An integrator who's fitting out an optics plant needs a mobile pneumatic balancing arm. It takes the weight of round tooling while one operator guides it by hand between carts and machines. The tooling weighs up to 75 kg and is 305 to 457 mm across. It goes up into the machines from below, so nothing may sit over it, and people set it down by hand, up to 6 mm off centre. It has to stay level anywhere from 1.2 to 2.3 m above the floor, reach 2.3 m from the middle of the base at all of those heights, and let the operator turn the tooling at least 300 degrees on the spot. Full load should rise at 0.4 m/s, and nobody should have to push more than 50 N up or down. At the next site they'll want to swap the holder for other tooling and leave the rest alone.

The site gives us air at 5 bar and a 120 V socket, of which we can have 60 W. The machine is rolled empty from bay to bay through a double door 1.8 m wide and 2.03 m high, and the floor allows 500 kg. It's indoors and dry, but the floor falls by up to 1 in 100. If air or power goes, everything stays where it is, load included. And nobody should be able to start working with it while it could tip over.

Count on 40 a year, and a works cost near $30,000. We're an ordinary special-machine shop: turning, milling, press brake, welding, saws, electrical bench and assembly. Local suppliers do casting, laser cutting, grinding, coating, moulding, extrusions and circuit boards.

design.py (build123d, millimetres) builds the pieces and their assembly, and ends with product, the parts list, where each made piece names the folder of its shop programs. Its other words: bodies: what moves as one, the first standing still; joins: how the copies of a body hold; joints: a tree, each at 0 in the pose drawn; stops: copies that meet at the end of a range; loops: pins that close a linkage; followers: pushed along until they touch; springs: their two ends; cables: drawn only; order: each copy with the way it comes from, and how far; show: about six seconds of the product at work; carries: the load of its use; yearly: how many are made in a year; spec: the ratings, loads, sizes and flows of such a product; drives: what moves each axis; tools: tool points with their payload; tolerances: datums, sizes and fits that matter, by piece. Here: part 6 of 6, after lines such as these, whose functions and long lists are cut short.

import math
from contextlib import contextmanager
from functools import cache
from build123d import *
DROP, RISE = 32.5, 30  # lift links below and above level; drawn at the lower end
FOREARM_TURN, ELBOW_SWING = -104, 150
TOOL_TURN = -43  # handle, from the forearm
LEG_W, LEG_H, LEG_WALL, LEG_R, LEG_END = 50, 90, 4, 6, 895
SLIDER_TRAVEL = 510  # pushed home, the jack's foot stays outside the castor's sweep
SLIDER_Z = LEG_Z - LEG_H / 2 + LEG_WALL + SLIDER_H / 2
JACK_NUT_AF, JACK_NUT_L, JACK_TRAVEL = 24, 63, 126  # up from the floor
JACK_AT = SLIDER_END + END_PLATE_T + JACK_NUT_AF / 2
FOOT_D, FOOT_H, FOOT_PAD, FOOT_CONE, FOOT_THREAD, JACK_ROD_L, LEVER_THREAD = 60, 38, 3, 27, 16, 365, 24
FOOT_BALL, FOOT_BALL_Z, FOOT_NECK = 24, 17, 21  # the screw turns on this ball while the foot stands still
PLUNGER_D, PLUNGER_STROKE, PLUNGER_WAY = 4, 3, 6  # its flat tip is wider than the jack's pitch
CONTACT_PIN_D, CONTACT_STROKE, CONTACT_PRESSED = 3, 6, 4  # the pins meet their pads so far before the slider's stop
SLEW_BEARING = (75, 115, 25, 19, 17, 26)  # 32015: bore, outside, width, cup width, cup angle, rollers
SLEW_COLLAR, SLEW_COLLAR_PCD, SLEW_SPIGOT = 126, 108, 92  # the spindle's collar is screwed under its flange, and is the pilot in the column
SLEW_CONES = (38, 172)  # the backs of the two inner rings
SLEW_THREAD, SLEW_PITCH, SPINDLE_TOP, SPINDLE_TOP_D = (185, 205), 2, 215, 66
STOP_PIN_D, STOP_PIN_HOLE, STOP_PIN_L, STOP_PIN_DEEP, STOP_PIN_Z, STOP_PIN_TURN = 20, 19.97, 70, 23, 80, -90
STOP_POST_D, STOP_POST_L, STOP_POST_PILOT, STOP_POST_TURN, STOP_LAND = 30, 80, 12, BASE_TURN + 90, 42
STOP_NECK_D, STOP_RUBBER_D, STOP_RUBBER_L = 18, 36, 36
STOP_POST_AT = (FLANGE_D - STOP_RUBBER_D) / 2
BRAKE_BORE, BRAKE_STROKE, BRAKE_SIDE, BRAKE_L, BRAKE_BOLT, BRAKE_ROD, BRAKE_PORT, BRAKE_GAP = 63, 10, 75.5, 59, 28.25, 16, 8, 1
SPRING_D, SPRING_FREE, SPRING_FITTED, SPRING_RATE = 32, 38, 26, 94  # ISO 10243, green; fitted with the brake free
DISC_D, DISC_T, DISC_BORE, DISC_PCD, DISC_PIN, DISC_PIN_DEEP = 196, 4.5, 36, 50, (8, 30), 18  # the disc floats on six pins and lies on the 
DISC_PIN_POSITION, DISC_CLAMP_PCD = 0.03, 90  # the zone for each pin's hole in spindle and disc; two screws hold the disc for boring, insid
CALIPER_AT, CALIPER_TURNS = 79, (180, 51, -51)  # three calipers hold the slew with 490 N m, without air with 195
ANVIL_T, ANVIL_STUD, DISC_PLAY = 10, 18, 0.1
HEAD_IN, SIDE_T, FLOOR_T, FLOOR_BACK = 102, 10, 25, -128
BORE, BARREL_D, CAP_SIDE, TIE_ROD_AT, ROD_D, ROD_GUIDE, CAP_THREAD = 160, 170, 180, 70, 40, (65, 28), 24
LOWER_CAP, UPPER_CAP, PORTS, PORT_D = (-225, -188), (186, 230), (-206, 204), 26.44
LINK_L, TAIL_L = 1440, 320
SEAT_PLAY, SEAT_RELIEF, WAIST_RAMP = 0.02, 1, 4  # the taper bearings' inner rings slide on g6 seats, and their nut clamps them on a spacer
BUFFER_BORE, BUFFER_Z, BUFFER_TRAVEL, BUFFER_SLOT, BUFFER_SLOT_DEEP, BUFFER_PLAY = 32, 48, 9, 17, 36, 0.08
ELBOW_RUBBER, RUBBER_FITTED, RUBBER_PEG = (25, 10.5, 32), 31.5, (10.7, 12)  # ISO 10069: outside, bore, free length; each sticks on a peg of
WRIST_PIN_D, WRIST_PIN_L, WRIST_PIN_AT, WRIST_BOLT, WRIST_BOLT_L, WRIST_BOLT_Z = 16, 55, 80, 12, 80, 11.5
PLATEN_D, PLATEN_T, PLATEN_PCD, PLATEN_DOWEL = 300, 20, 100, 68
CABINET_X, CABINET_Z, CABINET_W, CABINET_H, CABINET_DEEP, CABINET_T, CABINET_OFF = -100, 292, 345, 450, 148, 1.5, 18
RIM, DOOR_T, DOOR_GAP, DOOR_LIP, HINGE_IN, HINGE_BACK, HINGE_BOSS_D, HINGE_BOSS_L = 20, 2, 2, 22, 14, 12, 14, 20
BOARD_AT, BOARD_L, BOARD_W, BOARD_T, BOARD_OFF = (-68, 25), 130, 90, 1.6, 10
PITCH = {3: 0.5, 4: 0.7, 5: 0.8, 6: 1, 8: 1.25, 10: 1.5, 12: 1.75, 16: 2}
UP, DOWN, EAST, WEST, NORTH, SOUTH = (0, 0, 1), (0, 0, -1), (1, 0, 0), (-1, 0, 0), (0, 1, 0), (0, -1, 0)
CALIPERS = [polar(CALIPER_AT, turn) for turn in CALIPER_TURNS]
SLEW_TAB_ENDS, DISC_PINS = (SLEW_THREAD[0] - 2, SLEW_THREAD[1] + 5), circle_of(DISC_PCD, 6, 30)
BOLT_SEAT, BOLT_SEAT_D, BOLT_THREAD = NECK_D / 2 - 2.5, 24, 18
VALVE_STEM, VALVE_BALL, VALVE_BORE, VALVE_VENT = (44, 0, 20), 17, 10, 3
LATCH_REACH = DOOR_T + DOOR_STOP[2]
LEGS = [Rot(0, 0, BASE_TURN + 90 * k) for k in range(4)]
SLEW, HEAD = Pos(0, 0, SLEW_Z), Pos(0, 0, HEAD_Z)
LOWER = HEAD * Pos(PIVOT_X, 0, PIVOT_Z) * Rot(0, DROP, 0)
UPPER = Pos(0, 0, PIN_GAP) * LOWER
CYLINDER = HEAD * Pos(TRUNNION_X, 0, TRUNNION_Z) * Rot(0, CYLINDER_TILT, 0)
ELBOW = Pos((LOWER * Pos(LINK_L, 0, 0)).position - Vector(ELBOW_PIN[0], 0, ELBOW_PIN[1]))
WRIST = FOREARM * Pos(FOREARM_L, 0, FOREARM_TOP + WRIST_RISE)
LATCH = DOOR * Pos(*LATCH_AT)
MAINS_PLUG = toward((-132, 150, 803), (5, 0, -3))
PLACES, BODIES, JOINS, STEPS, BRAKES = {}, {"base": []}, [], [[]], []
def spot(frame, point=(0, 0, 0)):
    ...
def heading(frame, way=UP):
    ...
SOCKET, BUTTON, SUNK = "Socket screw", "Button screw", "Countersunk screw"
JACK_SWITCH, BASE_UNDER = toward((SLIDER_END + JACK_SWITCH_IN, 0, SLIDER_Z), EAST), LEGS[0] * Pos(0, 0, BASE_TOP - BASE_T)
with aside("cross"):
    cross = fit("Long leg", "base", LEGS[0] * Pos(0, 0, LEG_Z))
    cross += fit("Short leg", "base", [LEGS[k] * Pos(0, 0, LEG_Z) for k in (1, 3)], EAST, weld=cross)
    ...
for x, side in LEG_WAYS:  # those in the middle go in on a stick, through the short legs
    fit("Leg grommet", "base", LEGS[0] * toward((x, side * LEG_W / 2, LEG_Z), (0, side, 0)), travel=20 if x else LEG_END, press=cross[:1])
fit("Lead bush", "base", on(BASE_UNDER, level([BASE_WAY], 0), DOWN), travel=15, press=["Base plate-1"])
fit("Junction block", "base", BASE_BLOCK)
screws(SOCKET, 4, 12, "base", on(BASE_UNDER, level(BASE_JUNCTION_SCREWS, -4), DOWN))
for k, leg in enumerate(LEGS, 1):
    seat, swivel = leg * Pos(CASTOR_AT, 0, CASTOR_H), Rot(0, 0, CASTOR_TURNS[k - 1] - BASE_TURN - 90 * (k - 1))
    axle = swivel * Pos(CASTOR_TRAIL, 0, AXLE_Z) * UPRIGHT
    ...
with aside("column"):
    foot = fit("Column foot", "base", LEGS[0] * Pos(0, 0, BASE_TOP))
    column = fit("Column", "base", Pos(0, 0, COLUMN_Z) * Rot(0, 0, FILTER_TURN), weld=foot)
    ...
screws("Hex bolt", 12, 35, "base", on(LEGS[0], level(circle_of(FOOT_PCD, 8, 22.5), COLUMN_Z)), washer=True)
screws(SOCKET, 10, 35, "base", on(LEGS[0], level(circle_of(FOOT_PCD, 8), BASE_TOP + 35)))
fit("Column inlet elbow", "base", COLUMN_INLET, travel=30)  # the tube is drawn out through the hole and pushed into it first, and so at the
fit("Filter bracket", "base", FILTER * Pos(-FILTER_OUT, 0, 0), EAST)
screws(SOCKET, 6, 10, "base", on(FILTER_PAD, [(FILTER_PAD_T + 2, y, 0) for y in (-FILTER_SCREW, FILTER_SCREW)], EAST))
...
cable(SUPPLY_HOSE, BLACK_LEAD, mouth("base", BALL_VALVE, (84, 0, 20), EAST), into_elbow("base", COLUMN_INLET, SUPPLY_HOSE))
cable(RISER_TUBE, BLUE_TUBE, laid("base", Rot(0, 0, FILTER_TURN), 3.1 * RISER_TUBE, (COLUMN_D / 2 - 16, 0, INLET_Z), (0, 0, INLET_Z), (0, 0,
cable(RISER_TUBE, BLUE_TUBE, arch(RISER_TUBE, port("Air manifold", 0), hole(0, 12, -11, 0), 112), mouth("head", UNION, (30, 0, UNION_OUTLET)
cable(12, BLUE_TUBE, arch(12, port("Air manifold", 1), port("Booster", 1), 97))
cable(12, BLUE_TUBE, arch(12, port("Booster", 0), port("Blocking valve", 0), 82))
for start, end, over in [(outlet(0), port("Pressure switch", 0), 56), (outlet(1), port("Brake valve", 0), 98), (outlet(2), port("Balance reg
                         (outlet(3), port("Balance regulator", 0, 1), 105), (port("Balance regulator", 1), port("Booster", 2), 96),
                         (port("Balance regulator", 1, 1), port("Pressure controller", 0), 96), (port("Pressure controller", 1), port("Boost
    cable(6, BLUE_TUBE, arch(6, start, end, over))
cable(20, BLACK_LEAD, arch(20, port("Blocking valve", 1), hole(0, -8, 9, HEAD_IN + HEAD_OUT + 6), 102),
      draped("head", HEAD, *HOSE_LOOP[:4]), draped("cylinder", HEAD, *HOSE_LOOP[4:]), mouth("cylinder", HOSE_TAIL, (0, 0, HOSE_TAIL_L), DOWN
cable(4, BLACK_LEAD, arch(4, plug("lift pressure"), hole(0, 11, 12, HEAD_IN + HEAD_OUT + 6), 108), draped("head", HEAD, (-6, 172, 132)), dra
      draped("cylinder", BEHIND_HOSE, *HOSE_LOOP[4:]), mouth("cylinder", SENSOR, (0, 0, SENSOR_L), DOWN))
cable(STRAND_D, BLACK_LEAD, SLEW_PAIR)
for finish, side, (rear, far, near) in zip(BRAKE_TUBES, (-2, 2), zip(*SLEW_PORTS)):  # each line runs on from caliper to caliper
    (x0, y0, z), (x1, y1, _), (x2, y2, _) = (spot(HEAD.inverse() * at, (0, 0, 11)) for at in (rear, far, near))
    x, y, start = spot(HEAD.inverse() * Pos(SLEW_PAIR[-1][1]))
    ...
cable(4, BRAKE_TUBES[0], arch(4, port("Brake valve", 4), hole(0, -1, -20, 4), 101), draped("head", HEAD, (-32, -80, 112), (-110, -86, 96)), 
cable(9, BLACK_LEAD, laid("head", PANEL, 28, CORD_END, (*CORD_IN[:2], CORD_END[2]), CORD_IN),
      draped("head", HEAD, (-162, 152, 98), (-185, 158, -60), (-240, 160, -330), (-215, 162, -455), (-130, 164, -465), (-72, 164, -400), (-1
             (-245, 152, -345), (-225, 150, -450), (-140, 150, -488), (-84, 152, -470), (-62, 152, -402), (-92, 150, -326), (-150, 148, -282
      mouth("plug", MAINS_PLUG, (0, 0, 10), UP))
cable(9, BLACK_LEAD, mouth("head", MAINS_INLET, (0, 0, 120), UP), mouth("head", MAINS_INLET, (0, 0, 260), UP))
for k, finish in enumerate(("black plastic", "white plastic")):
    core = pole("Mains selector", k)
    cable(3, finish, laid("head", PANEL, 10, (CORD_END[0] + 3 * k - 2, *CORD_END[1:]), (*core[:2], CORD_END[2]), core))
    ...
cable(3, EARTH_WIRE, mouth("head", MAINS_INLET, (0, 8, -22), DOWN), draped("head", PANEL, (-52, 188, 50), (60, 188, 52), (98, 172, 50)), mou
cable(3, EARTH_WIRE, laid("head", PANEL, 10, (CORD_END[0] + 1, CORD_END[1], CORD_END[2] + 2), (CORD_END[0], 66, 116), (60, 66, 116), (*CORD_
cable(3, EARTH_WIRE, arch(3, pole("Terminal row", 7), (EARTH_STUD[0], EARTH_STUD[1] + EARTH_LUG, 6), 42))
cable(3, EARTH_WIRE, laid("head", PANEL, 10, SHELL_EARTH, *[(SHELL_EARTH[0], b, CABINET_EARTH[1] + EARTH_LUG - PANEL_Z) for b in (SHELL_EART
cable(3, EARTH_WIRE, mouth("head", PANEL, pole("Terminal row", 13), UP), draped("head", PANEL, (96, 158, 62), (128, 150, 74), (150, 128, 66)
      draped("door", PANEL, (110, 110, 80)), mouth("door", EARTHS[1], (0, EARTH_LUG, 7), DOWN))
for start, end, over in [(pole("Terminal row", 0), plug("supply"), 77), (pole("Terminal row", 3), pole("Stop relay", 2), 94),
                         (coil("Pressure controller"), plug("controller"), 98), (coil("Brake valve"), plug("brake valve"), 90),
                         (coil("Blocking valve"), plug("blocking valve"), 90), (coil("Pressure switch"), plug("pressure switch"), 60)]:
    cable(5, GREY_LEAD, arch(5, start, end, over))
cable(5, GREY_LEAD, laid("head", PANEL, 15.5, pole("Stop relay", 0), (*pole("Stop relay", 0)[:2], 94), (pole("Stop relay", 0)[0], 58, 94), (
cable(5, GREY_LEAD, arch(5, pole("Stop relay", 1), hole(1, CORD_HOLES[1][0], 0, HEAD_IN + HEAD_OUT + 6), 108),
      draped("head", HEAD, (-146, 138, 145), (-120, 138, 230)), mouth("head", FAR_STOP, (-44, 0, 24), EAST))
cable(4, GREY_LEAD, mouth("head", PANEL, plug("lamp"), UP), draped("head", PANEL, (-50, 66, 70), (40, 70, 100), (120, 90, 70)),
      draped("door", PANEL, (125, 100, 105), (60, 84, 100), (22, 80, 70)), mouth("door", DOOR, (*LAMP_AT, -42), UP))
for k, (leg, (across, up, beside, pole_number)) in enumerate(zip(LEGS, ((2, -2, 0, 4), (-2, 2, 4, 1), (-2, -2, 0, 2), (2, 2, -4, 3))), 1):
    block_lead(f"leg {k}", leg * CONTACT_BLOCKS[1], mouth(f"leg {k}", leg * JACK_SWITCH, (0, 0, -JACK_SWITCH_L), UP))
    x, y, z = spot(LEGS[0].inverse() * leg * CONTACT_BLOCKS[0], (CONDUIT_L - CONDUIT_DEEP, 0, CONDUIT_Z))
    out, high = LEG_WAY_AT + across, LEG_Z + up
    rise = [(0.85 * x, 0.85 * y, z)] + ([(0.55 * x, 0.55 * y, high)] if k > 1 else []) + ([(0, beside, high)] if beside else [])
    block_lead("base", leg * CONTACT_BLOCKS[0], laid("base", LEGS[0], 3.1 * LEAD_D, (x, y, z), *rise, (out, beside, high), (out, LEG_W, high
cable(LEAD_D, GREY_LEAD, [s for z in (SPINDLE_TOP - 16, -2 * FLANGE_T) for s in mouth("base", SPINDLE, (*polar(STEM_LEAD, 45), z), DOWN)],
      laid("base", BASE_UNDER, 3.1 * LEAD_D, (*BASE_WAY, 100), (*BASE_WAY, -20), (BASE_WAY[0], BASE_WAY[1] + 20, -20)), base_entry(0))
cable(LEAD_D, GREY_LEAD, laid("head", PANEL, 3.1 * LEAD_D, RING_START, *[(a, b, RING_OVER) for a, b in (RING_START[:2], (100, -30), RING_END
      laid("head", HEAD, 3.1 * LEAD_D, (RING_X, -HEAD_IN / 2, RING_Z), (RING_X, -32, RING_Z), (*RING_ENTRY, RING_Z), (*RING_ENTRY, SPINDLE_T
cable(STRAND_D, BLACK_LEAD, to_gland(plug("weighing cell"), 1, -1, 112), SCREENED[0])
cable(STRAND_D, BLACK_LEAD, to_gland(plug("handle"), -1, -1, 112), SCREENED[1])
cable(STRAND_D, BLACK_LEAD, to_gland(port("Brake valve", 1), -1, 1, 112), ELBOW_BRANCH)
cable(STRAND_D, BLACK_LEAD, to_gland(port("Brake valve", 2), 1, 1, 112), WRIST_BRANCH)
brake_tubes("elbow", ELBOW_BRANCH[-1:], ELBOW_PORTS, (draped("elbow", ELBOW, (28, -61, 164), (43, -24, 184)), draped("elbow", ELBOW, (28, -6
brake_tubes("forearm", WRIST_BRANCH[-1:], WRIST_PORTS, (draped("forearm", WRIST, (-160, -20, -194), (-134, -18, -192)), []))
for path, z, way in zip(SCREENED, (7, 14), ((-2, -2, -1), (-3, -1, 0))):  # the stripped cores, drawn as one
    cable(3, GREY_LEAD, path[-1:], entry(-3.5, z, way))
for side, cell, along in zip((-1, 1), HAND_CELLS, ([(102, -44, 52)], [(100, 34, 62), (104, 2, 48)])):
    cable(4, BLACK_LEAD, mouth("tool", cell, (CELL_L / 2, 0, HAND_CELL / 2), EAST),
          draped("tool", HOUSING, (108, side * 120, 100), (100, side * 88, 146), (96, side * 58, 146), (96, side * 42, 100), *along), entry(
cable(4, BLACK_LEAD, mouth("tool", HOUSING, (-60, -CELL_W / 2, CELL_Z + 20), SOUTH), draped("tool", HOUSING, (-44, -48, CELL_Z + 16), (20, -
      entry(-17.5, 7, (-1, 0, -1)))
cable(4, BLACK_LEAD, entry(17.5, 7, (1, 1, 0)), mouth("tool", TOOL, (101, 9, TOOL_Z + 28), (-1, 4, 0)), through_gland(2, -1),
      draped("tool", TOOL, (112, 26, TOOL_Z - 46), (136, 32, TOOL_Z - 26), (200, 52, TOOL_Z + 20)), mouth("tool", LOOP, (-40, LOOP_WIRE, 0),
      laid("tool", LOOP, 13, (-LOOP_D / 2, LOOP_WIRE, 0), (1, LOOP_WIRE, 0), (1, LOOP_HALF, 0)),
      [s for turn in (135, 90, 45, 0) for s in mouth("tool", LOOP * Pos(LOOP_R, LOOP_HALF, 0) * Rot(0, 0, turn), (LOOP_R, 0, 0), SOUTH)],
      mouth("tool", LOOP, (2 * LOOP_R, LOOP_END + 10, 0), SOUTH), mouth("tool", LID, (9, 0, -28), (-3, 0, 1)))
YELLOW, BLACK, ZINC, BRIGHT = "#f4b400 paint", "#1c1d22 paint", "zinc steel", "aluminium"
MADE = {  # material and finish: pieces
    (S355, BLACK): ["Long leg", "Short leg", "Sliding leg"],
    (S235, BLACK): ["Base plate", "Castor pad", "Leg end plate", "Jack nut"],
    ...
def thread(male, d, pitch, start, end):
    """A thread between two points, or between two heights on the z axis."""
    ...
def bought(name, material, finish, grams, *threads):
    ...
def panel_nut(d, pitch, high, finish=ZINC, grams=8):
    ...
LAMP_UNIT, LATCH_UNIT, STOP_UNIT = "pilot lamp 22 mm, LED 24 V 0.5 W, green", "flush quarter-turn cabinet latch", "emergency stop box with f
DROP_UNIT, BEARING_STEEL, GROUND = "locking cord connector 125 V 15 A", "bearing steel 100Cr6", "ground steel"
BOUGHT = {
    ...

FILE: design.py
    "Cord gland": bought("cable gland M32x1.5 with strain relief, two-hole insert", "PA6", "#a9adb3 plastic", 38, thread(True, 32, 1.5, 0, -11)), "Lead bush": bought("push-in rubber grommet 10, 4 mm lead", "rubber", "black rubber", 1),
    "Loop bush": bought("push-in rubber grommet for tube 27 x 2, 4 mm lead", "rubber", "black rubber", 4),
    "Earth lug": bought("angled ring lug M4 for the earth wire", "copper", "tin", 1), "Earth lock washer": bought("toothed lock washer DIN 6797 A 4.3", "spring steel", ZINC, 0.2),
    "Loom gland": bought("cable gland M32x1.5, cable 18 to 25 mm", "PA6", "#a9adb3 plastic", 35, thread(True, 32, 1.5, 0, -11)), "Gland nut": panel_nut(32, 1.5, 6, "grey plastic", 6),
    "Mains inlet": bought("locking flanged inlet 125 V 15 A", "PA6", "#d8d8dc plastic", 110, thread(True, 40, 1.5, 0, -22)), "Inlet nut": panel_nut(40, 1.5, 6, "grey plastic", 9),
    "Drop connector": bought(DROP_UNIT, "PA6", "black plastic", 130), "Drop clamp": bought(DROP_UNIT, "PA6", "white plastic", 30),
    "Mains plug": bought("mains plug NEMA 5-15P, 125 V 15 A", "PA6", "black plastic", 70),
    "Mounting rail": bought("top-hat rail 35 x 7.5, 250 long", "steel", ZINC, 85),
    "Mains selector": bought("rail changeover switch 1-0-2, 2 poles, 120 V 16 A", "PA6", "#d8d8dc plastic", 150), "Breaker": bought("miniature circuit breaker 1+N, 120 V 2 A", "PA6", "#d8d8dc plastic", 110),
    "Power supply": bought("rail power supply, double insulated, 120 V to 24 V 60 W", "PC", "#3a3d44 plastic", 190), "Stop relay": bought("safety relay 24 V 2 W, two channels", "PA6", "yellow plastic", 180),
    "Terminal row": bought("rail terminal block, 8 poles with earth", "PA6", "grey plastic", 110),
    "Pressure controller": bought("electro-pneumatic regulator 0-10 V, 0 to 0.5 MPa, 24 V 3 W", "aluminium", "#d8d8dc paint", 350), "Brake valve": bought("5/2 solenoid valve, spring return, manual override, 24 V 2 W", "aluminium", "#d8d8dc paint", 140),

    "Balance regulator": bought("precision air regulator, 0 to 0.8 MPa, with gauge", "aluminium", "#c8cad4 paint", 240), "Booster": bought("air volume booster 1:1, 12 mm ports, with a shuttle valve for two pilots", "aluminium", BRIGHT, 520),
    "Blocking valve": bought("2/2 solenoid valve G1/2, normally closed, tight both ways, manual override, with a 12 mm push-in and a crimped hose elbow, 24 V 5 W", "brass", "brass", 480), "Pressure switch": bought("pressure switch 0.1 to 1 MPa, set to open under 0.42, 24 V 1 A", "PBT", "#3a3d44 plastic", 60),
    "Air manifold": bought("air manifold, 16 mm in and 12 out, four outlets of 6", "aluminium", BRIGHT, 110),
    "Board post": bought("hexagon standoff M3 x 10, male-female", "brass", "brass", 2, thread(True, 3, 0.5, 0, -6), thread(False, 3, 0.5, BOARD_OFF, BOARD_OFF - 7)),
    "Pilot lamp": bought(LAMP_UNIT, "PC", "black plastic", 20, thread(True, 22, 1, 0, -16)), "Lamp lens": bought(LAMP_UNIT, "PC", "#06301f plastic", 3), "Lamp nut": panel_nut(22, 1, 5, "black plastic", 3),
    "Latch body": bought(LATCH_UNIT, "zinc", "chrome", 55, thread(True, 16, 1, 0, -12)), "Latch handle": bought(LATCH_UNIT, "zinc", "chrome", 35, thread(False, 4, 0.7, -LATCH_REACH - 2.9, -LATCH_REACH + 7.1)),
    "Latch nut": panel_nut(16, 1, 3, grams=3), "Latch tongue": bought("latch tongue 41, square hole", "steel", ZINC, 18),
    "Hinge screw": bought("button head pivot screw M8 with dog point 6", "steel", ZINC, 14, thread(True, 8, 1.25, 0, -HINGE_BOSS_L - CABINET_T)),
    "Loom anchor": bought("cable tie 4.8 on a screw-down base 40 x 19, 220 N", "PA6", "black plastic", 4), "Branch anchor": bought("short cable tie 4.8 on a screw-down base 40 x 19, 220 N", "PA6", "black plastic", 4),
    "Loom tie": bought("cable tie 4.8 on a self-adhesive base 19 x 19", "PA6", "black plastic", 2), "Branch tie": bought("short cable tie 4.8 on a self-adhesive base 19 x 19", "PA6", "black plastic", 2),
}
STANDARDS = {SOCKET: "ISO4762", BUTTON: "ISO7380", SUNK: "ISO10642", "Hex bolt": "ISO4017", "Nut": "ISO4032", "Thin nut": "ISO4035", "Lock nut": "ISO7040", "Washer": "ISO7089"}
PIECES = {name: {"folder": name.lower().replace(" ", "_"), "material": material, "finish": finish} for (material, finish), names in MADE.items() for name in names}
for name in PLACES:
    kind, _, size = name.rpartition(" ")
    if name not in PIECES:
        PIECES[name] = BOUGHT.get(name) or {"bought": f"{STANDARDS[kind]} {size}", "finish": "stainless steel"}
PIECES["Jack nut"]["threads"] = [thread(False, 16, PITCH[16], 0, JACK_NUT_L)]
PIECES["Jack screw"]["threads"] = [thread(True, 16, PITCH[16], 0, -JACK_ROD_L)]
PIECES["Brake anvil"]["threads"] = [thread(True, 10, 1.5, ANVIL_T + 3, ANVIL_T + ANVIL_STUD)]
PIECES["Wrist spindle"]["threads"] = [thread(False, WRIST_BOLT, PITCH[WRIST_BOLT], (BOLT_SEAT, 0, -WRIST_BOLT_Z), (BOLT_SEAT - BOLT_THREAD, 0, -WRIST_BOLT_Z))]
PIECES["Head floor"]["threads"] = [thread(False, 10, 1.5, (*at, FLOOR_T), (*at, 0)) for at in CALIPERS]


def hinge(name, parent, child, frame, axis=UP, span=None, **more):
    return {"name": name, "type": "hinge", "on": parent, "moves": child, "at": spot(frame), "axis": heading(frame, axis), **({"range": list(span)} if span else {}), **more}


def slide(name, parent, child, frame, axis, span, **more):
    return {**hinge(name, parent, child, frame, axis, span, **more), "type": "slide"}


def disc_pin_holes(z, *datums):
    """The six holes are cut in one set-up and held to their places, so that any disc slides on any spindle's pins."""
    return {"general": "ISO 2768-mK", "datums": list(datums), "features": [{"at": spot(Pos(*at, z)), "size": "H7", "position": DISC_PIN_POSITION} for at in DISC_PINS]}


def meets(radii, at):
    return math.degrees(math.asin(radii / at))


SLEW_MARGIN, WRIST_MARGIN = meets((STOP_PIN_D + STOP_RUBBER_D) / 2, STOP_POST_AT), meets((WRIST_PIN_D + WRIST_BOLT) / 2, WRIST_PIN_AT)
SLEW_RANGE = [round(STOP_POST_TURN - STOP_PIN_TURN + turn, 1) for turn in (SLEW_MARGIN - 360, -SLEW_MARGIN)]
ELBOW_RANGE = [-FOREARM_TURN + side * ELBOW_SWING for side in (-1, 1)]
WRIST_RANGE = [round(-TOOL_TURN + side * (180 - WRIST_MARGIN), 1) for side in (-1, 1)]
DOOR_OPEN = round(2 * math.degrees(math.atan2(HINGE_IN + DOOR_GAP, HINGE_BACK)))
JACK_TURNS = 360 * JACK_TRAVEL / PITCH[16]  # degrees; a jack also screws 90 mm further down, which raises the base off its castors: its range ends at the floor here
LIFT_PULL = 0.5 * math.pi / 4 * (BORE ** 2 - ROD_D ** 2)  # N at 0.5 MPa
BRAKE_PULL = 0.5 * math.pi / 4 * (BRAKE_BORE ** 2 - BRAKE_ROD ** 2)
joints = [  # slew, elbow and wrist are swung by hand and held by their brakes, which are drawn free
    hinge("slew", "base", "head", HEAD, UP, SLEW_RANGE),
    hinge("lift", "head", "lower link", LOWER, SOUTH, (0, DROP + RISE)),
    hinge("upper pivot", "head", "upper link", UPPER, SOUTH),
    hinge("elbow pivot", "lower link", "elbow", LOWER * Pos(LINK_L, 0, 0), SOUTH),
    hinge("trunnion", "head", "cylinder", CYLINDER, SOUTH),
    slide("piston", "cylinder", "rod", CYLINDER * Pos(0, 0, UPPER_CAP[1]), DOWN, None),
    hinge("elbow", "elbow", "forearm", ELBOW, UP, ELBOW_RANGE),
    slide("elbow buffer", "elbow", "elbow buffer", ELBOW_BUFFER, UP, (-BUFFER_TRAVEL, BUFFER_TRAVEL)),
    hinge("wrist", "forearm", "tool", WRIST, UP, WRIST_RANGE),
    hinge("air valve", "base", "valve lever", BALL_VALVE * Pos(VALVE_STEM), SOUTH, (0, 90)),
    hinge("latch", "door", "latch", LATCH, DOWN, (0, 90)),
    hinge("door", "head", "door", HINGES[1], UP, (0, DOOR_OPEN), after={"latch": 90}),
    {**hinge("plug", "head", "plug", MAINS_PLUG), "type": "ball", "slack": True},  # it hangs on its cord
    *[slide(b["name"], b["on"], b["pad"], b["at"], DOWN, (0, BRAKE_GAP)) for b in BRAKES],
]
stops = [
    *[{"joint": "slew", "at": end, "between": ["Slew stop pin-1", "Stop rubber-1"]} for end in SLEW_RANGE],
    {"joint": "lift", "at": 0, "between": ["Buffer pad-1", "Lift buffer-1"]}, {"joint": "lift", "at": DROP + RISE, "between": ["Buffer pad-2", "Lift buffer-2"]},
    *[{"joint": "elbow", "at": end, "between": ["Elbow lug-1", "Elbow stop pin-1"]} for end in ELBOW_RANGE],
    *[{"joint": "elbow buffer", "at": end * BUFFER_TRAVEL, "between": ["Elbow stop pin-1", "Elbow block-1"]} for end in (-1, 1)],
    *[{"joint": "wrist", "at": end, "between": ["Wrist stop stud-1", "Wrist stop pin-1"]} for end in WRIST_RANGE],
    {"joint": "door", "at": 0, "between": ["Door-1", "Door stop-1"]}, {"joint": "door", "at": DOOR_OPEN, "between": ["Door-1", "Cabinet rim-1"]},
    *[{"joint": b["name"], "at": at, "between": pair} for b in BRAKES for at, pair in ((0, b["unit"]), (BRAKE_GAP, b["rubs"]))],
]
followers = []  # the springs inside the jacks' switches and the contacts push their plungers out
for k, leg in enumerate(LEGS, 1):
    joints += [slide(f"leg {k}", "base", f"leg {k}", leg * Pos(LEG_END, 0, SLIDER_Z), WEST, (0, SLIDER_TRAVEL), holds_by=[f"Leg clamp nut-{k}", f"Sliding leg-{k}"]),
               {**hinge(f"jack {k}", f"leg {k}", f"jack {k}", leg * Pos(JACK_AT, 0, SLIDER_Z), UP, (0, JACK_TURNS)), "type": "screw", "pitch": PITCH[16]},
               hinge(f"foot {k}", f"jack {k}", f"foot {k}", leg * Pos(JACK_AT, 0, FOOT_BALL_Z)),  # its ball also tilts a few degrees
               hinge(f"castor {k}", "base", f"castor {k}", PLACES["Castor plate"][k - 1]),
               hinge(f"wheel {k}", f"castor {k}", f"wheel {k}", PLACES["Castor wheel"][k - 1]),
               slide(f"plunger {k}", f"leg {k}", f"plunger {k}", leg * JACK_SWITCH, DOWN, (0, PLUNGER_STROKE))]
    followers.append({"joint": f"plunger {k}", "between": [f"Jack plunger-{k}", f"Jack screw-{k}"], "toward": -1})
    for pin, pad in ((2 * k - 1, 2 * k), (2 * k, 2 * k - 1)):  # the slider's block hangs upside down
        joints.append(slide(f"contact {pin}", "base", f"contact {pin}", PLACES["Contact pin"][pin - 1], UP, (CONTACT_PRESSED - CONTACT_STROKE, CONTACT_PRESSED)))
        followers.append({"joint": f"contact {pin}", "between": [f"Contact pin-{pin}", f"Contact pad-{pad}"], "toward": 1})
    stops += [{"joint": f"jack {k}", "at": JACK_TURNS, "between": [f"Foot ball-{k}", f"Leg end plate-{k}"]},
              *[{"joint": f"leg {k}", "at": end, "between": [f"Sliding leg-{k}", f"Socket screw M10x20-{k}"]} for end in (0, SLIDER_TRAVEL)]]

PAYLOAD = 75  # kg. The arm is freed only with the legs out and the jacks down: the base then restores 1.6 times what overturns it; the cylinder would lift 135
product = {
    "name": "Mobile pneumatic balancing arm",
    "yearly": 40,
    "pieces": PIECES,
    "bodies": BODIES,
    "joins": JOINS,
    "joints": joints,
    "stops": stops,
    "followers": followers,
    "loops": [{"between": ["upper link", "elbow"], "at": spot(UPPER, (LINK_L, 0, 0)), "axis": list(SOUTH)},
              {"between": ["rod", "lower link"], "at": spot(LOWER, (-TAIL_L, 0, 0)), "axis": list(SOUTH)}],
    "drives": [{"joint": "lift", "by": ["Lift cylinder-1", "Piston rod-1"], "rated": round(LIFT_PULL * TAIL_L / 1000, -2), "peak": round(LIFT_PULL * TAIL_L / 1000, -2), "speed": 20, "brake": True},  # with the links level; the rod lock is its brake
               *[{"joint": b["name"], "by": b["unit"], "rated": round(BRAKE_PULL, -1), "peak": round(BRAKE_PULL, -1), "speed": 50} for b in BRAKES]],
    "springs": [{"copy": b["spring"], "from": [b["on"], spot(b["at"])], "to": [b["pad"], spot(b["at"], (0, 0, -SPRING_FITTED))]} for b in BRAKES]
               + [{"copy": f"Elbow stop rubber-{k}", "from": ["elbow buffer", spot(at)], "to": ["elbow", spot(at, (0, 0, RUBBER_FITTED))]} for k, at in enumerate(PLACES["Elbow stop rubber"], 1)],
    "tools": [{"on": "Platen-1", "at": spot(PLATEN, (0, 0, PLATEN_T)), "payload_kg": PAYLOAD}],
    "carries": [{"on": ["Platen-1"], "newtons": round(9.81 * PAYLOAD)}],

    # Supply: 120 V 2 A from the floor cord or the overhead inlet, by the selector and the breaker, to the power supply; it gives 24 V 2.5 A to the terminal row.
    # 24 V, 0.2 A: the board's logic, the door lamp (open drain) and the electro-pneumatic regulator (supply and 0 to 10 V).
    # 24 V, 0.3 A, through three contacts in series: the stop relay's, which the stop button's two drop, the pressure switch's and the handle switch's. It feeds the
    # brake valve and the blocking valve, each on a MOSFET with a diode. Any of the three locks all four axes whatever the processor does; it only senses them.
    # 24 V, 0.08 A: the stop relay's own supply, from the terminal row through the slip ring and the outrigger loop: each leg's two contacts and jack switch, all in series.
    # A slider short of its stop, a jack that isn't down or a broken lead drops the relay, so the arm can't lift, slew or reach out; the lamp blinks.
    # 24 V, 4 to 20 mA: the pressure sensor at the cylinder's port, on the piston's side of the blocking, burst and bleed valves. Under 3.6 mA its lead counts as broken.
    # Once the handle's switch has been set to hold and back, the board sets the regulator to the trapped pressure, opens the blocking valve, and ramps to the weighed load's
    # balance at 0.08 MPa a second, which draws 330 L/min and leaves the burst valve open. It frees the brakes only when the sensor has read within 0.01 MPa of that balance,
    # 42 N at the platen, for 0.3 s. If it then strays 0.03 from what is asked for 0.1 s, or the signal fails, the brakes set, the blocking valve shuts and the lamp blinks.
    # While the arm is free, the handle cells keep trimming what is asked, by up to 0.04 MPa a second (745 L/min at full lift speed, which leaves the burst valve open), so that the hand needn't make up for friction or the links' angle.
    # 5 V, 60 mA, from the board: the weighing cell and the two handle cells, each on its own bridge amplifier, by the loom's two screened cables.
    # The board's ten headers are keyed and latch, and no two are alike.
    "cables": CABLES,
    "tolerances": {"Slew spindle": disc_pin_holes(SPINDLE_TOP - DISC_PIN_DEEP / 2, [(SLEW_SPIGOT + SLEW_COLLAR) / 4, 0, 0], [0, (SLEW_BEARING[0] - SEAT_PLAY) / 2, SLEW_CONES[1]]),
                   "Brake disc": disc_pin_holes(DISC_T / 2, [CALIPER_AT, 0, 0])},
    "order": STEPS[0],
    "show": [{"move": {"lift": 30, "elbow": 45}, "seconds": 1.5},
             {"move": {"lift": 55, "slew": 45, "elbow": 130, "wrist": 110}, "seconds": 2},
             {"move": {"lift": 20, "slew": 70, "elbow": 90, "wrist": -60}, "seconds": 1.5},
             {"move": {"lift": 0, "slew": 0, "elbow": 0, "wrist": 0}, "seconds": 2}],
    "spec": {"grams": 413000, "volts": 120, "watts": 60,
             "flows": [{"of": "air", "bar": 5, "in": spot(BALL_VALVE, (0, 0, -7)), "out": spot(BALL_VALVE, (68, 0, 20)), "open": {"air valve": 0}, "shut": {"air valve": 90}, "bore": 9}]},
}
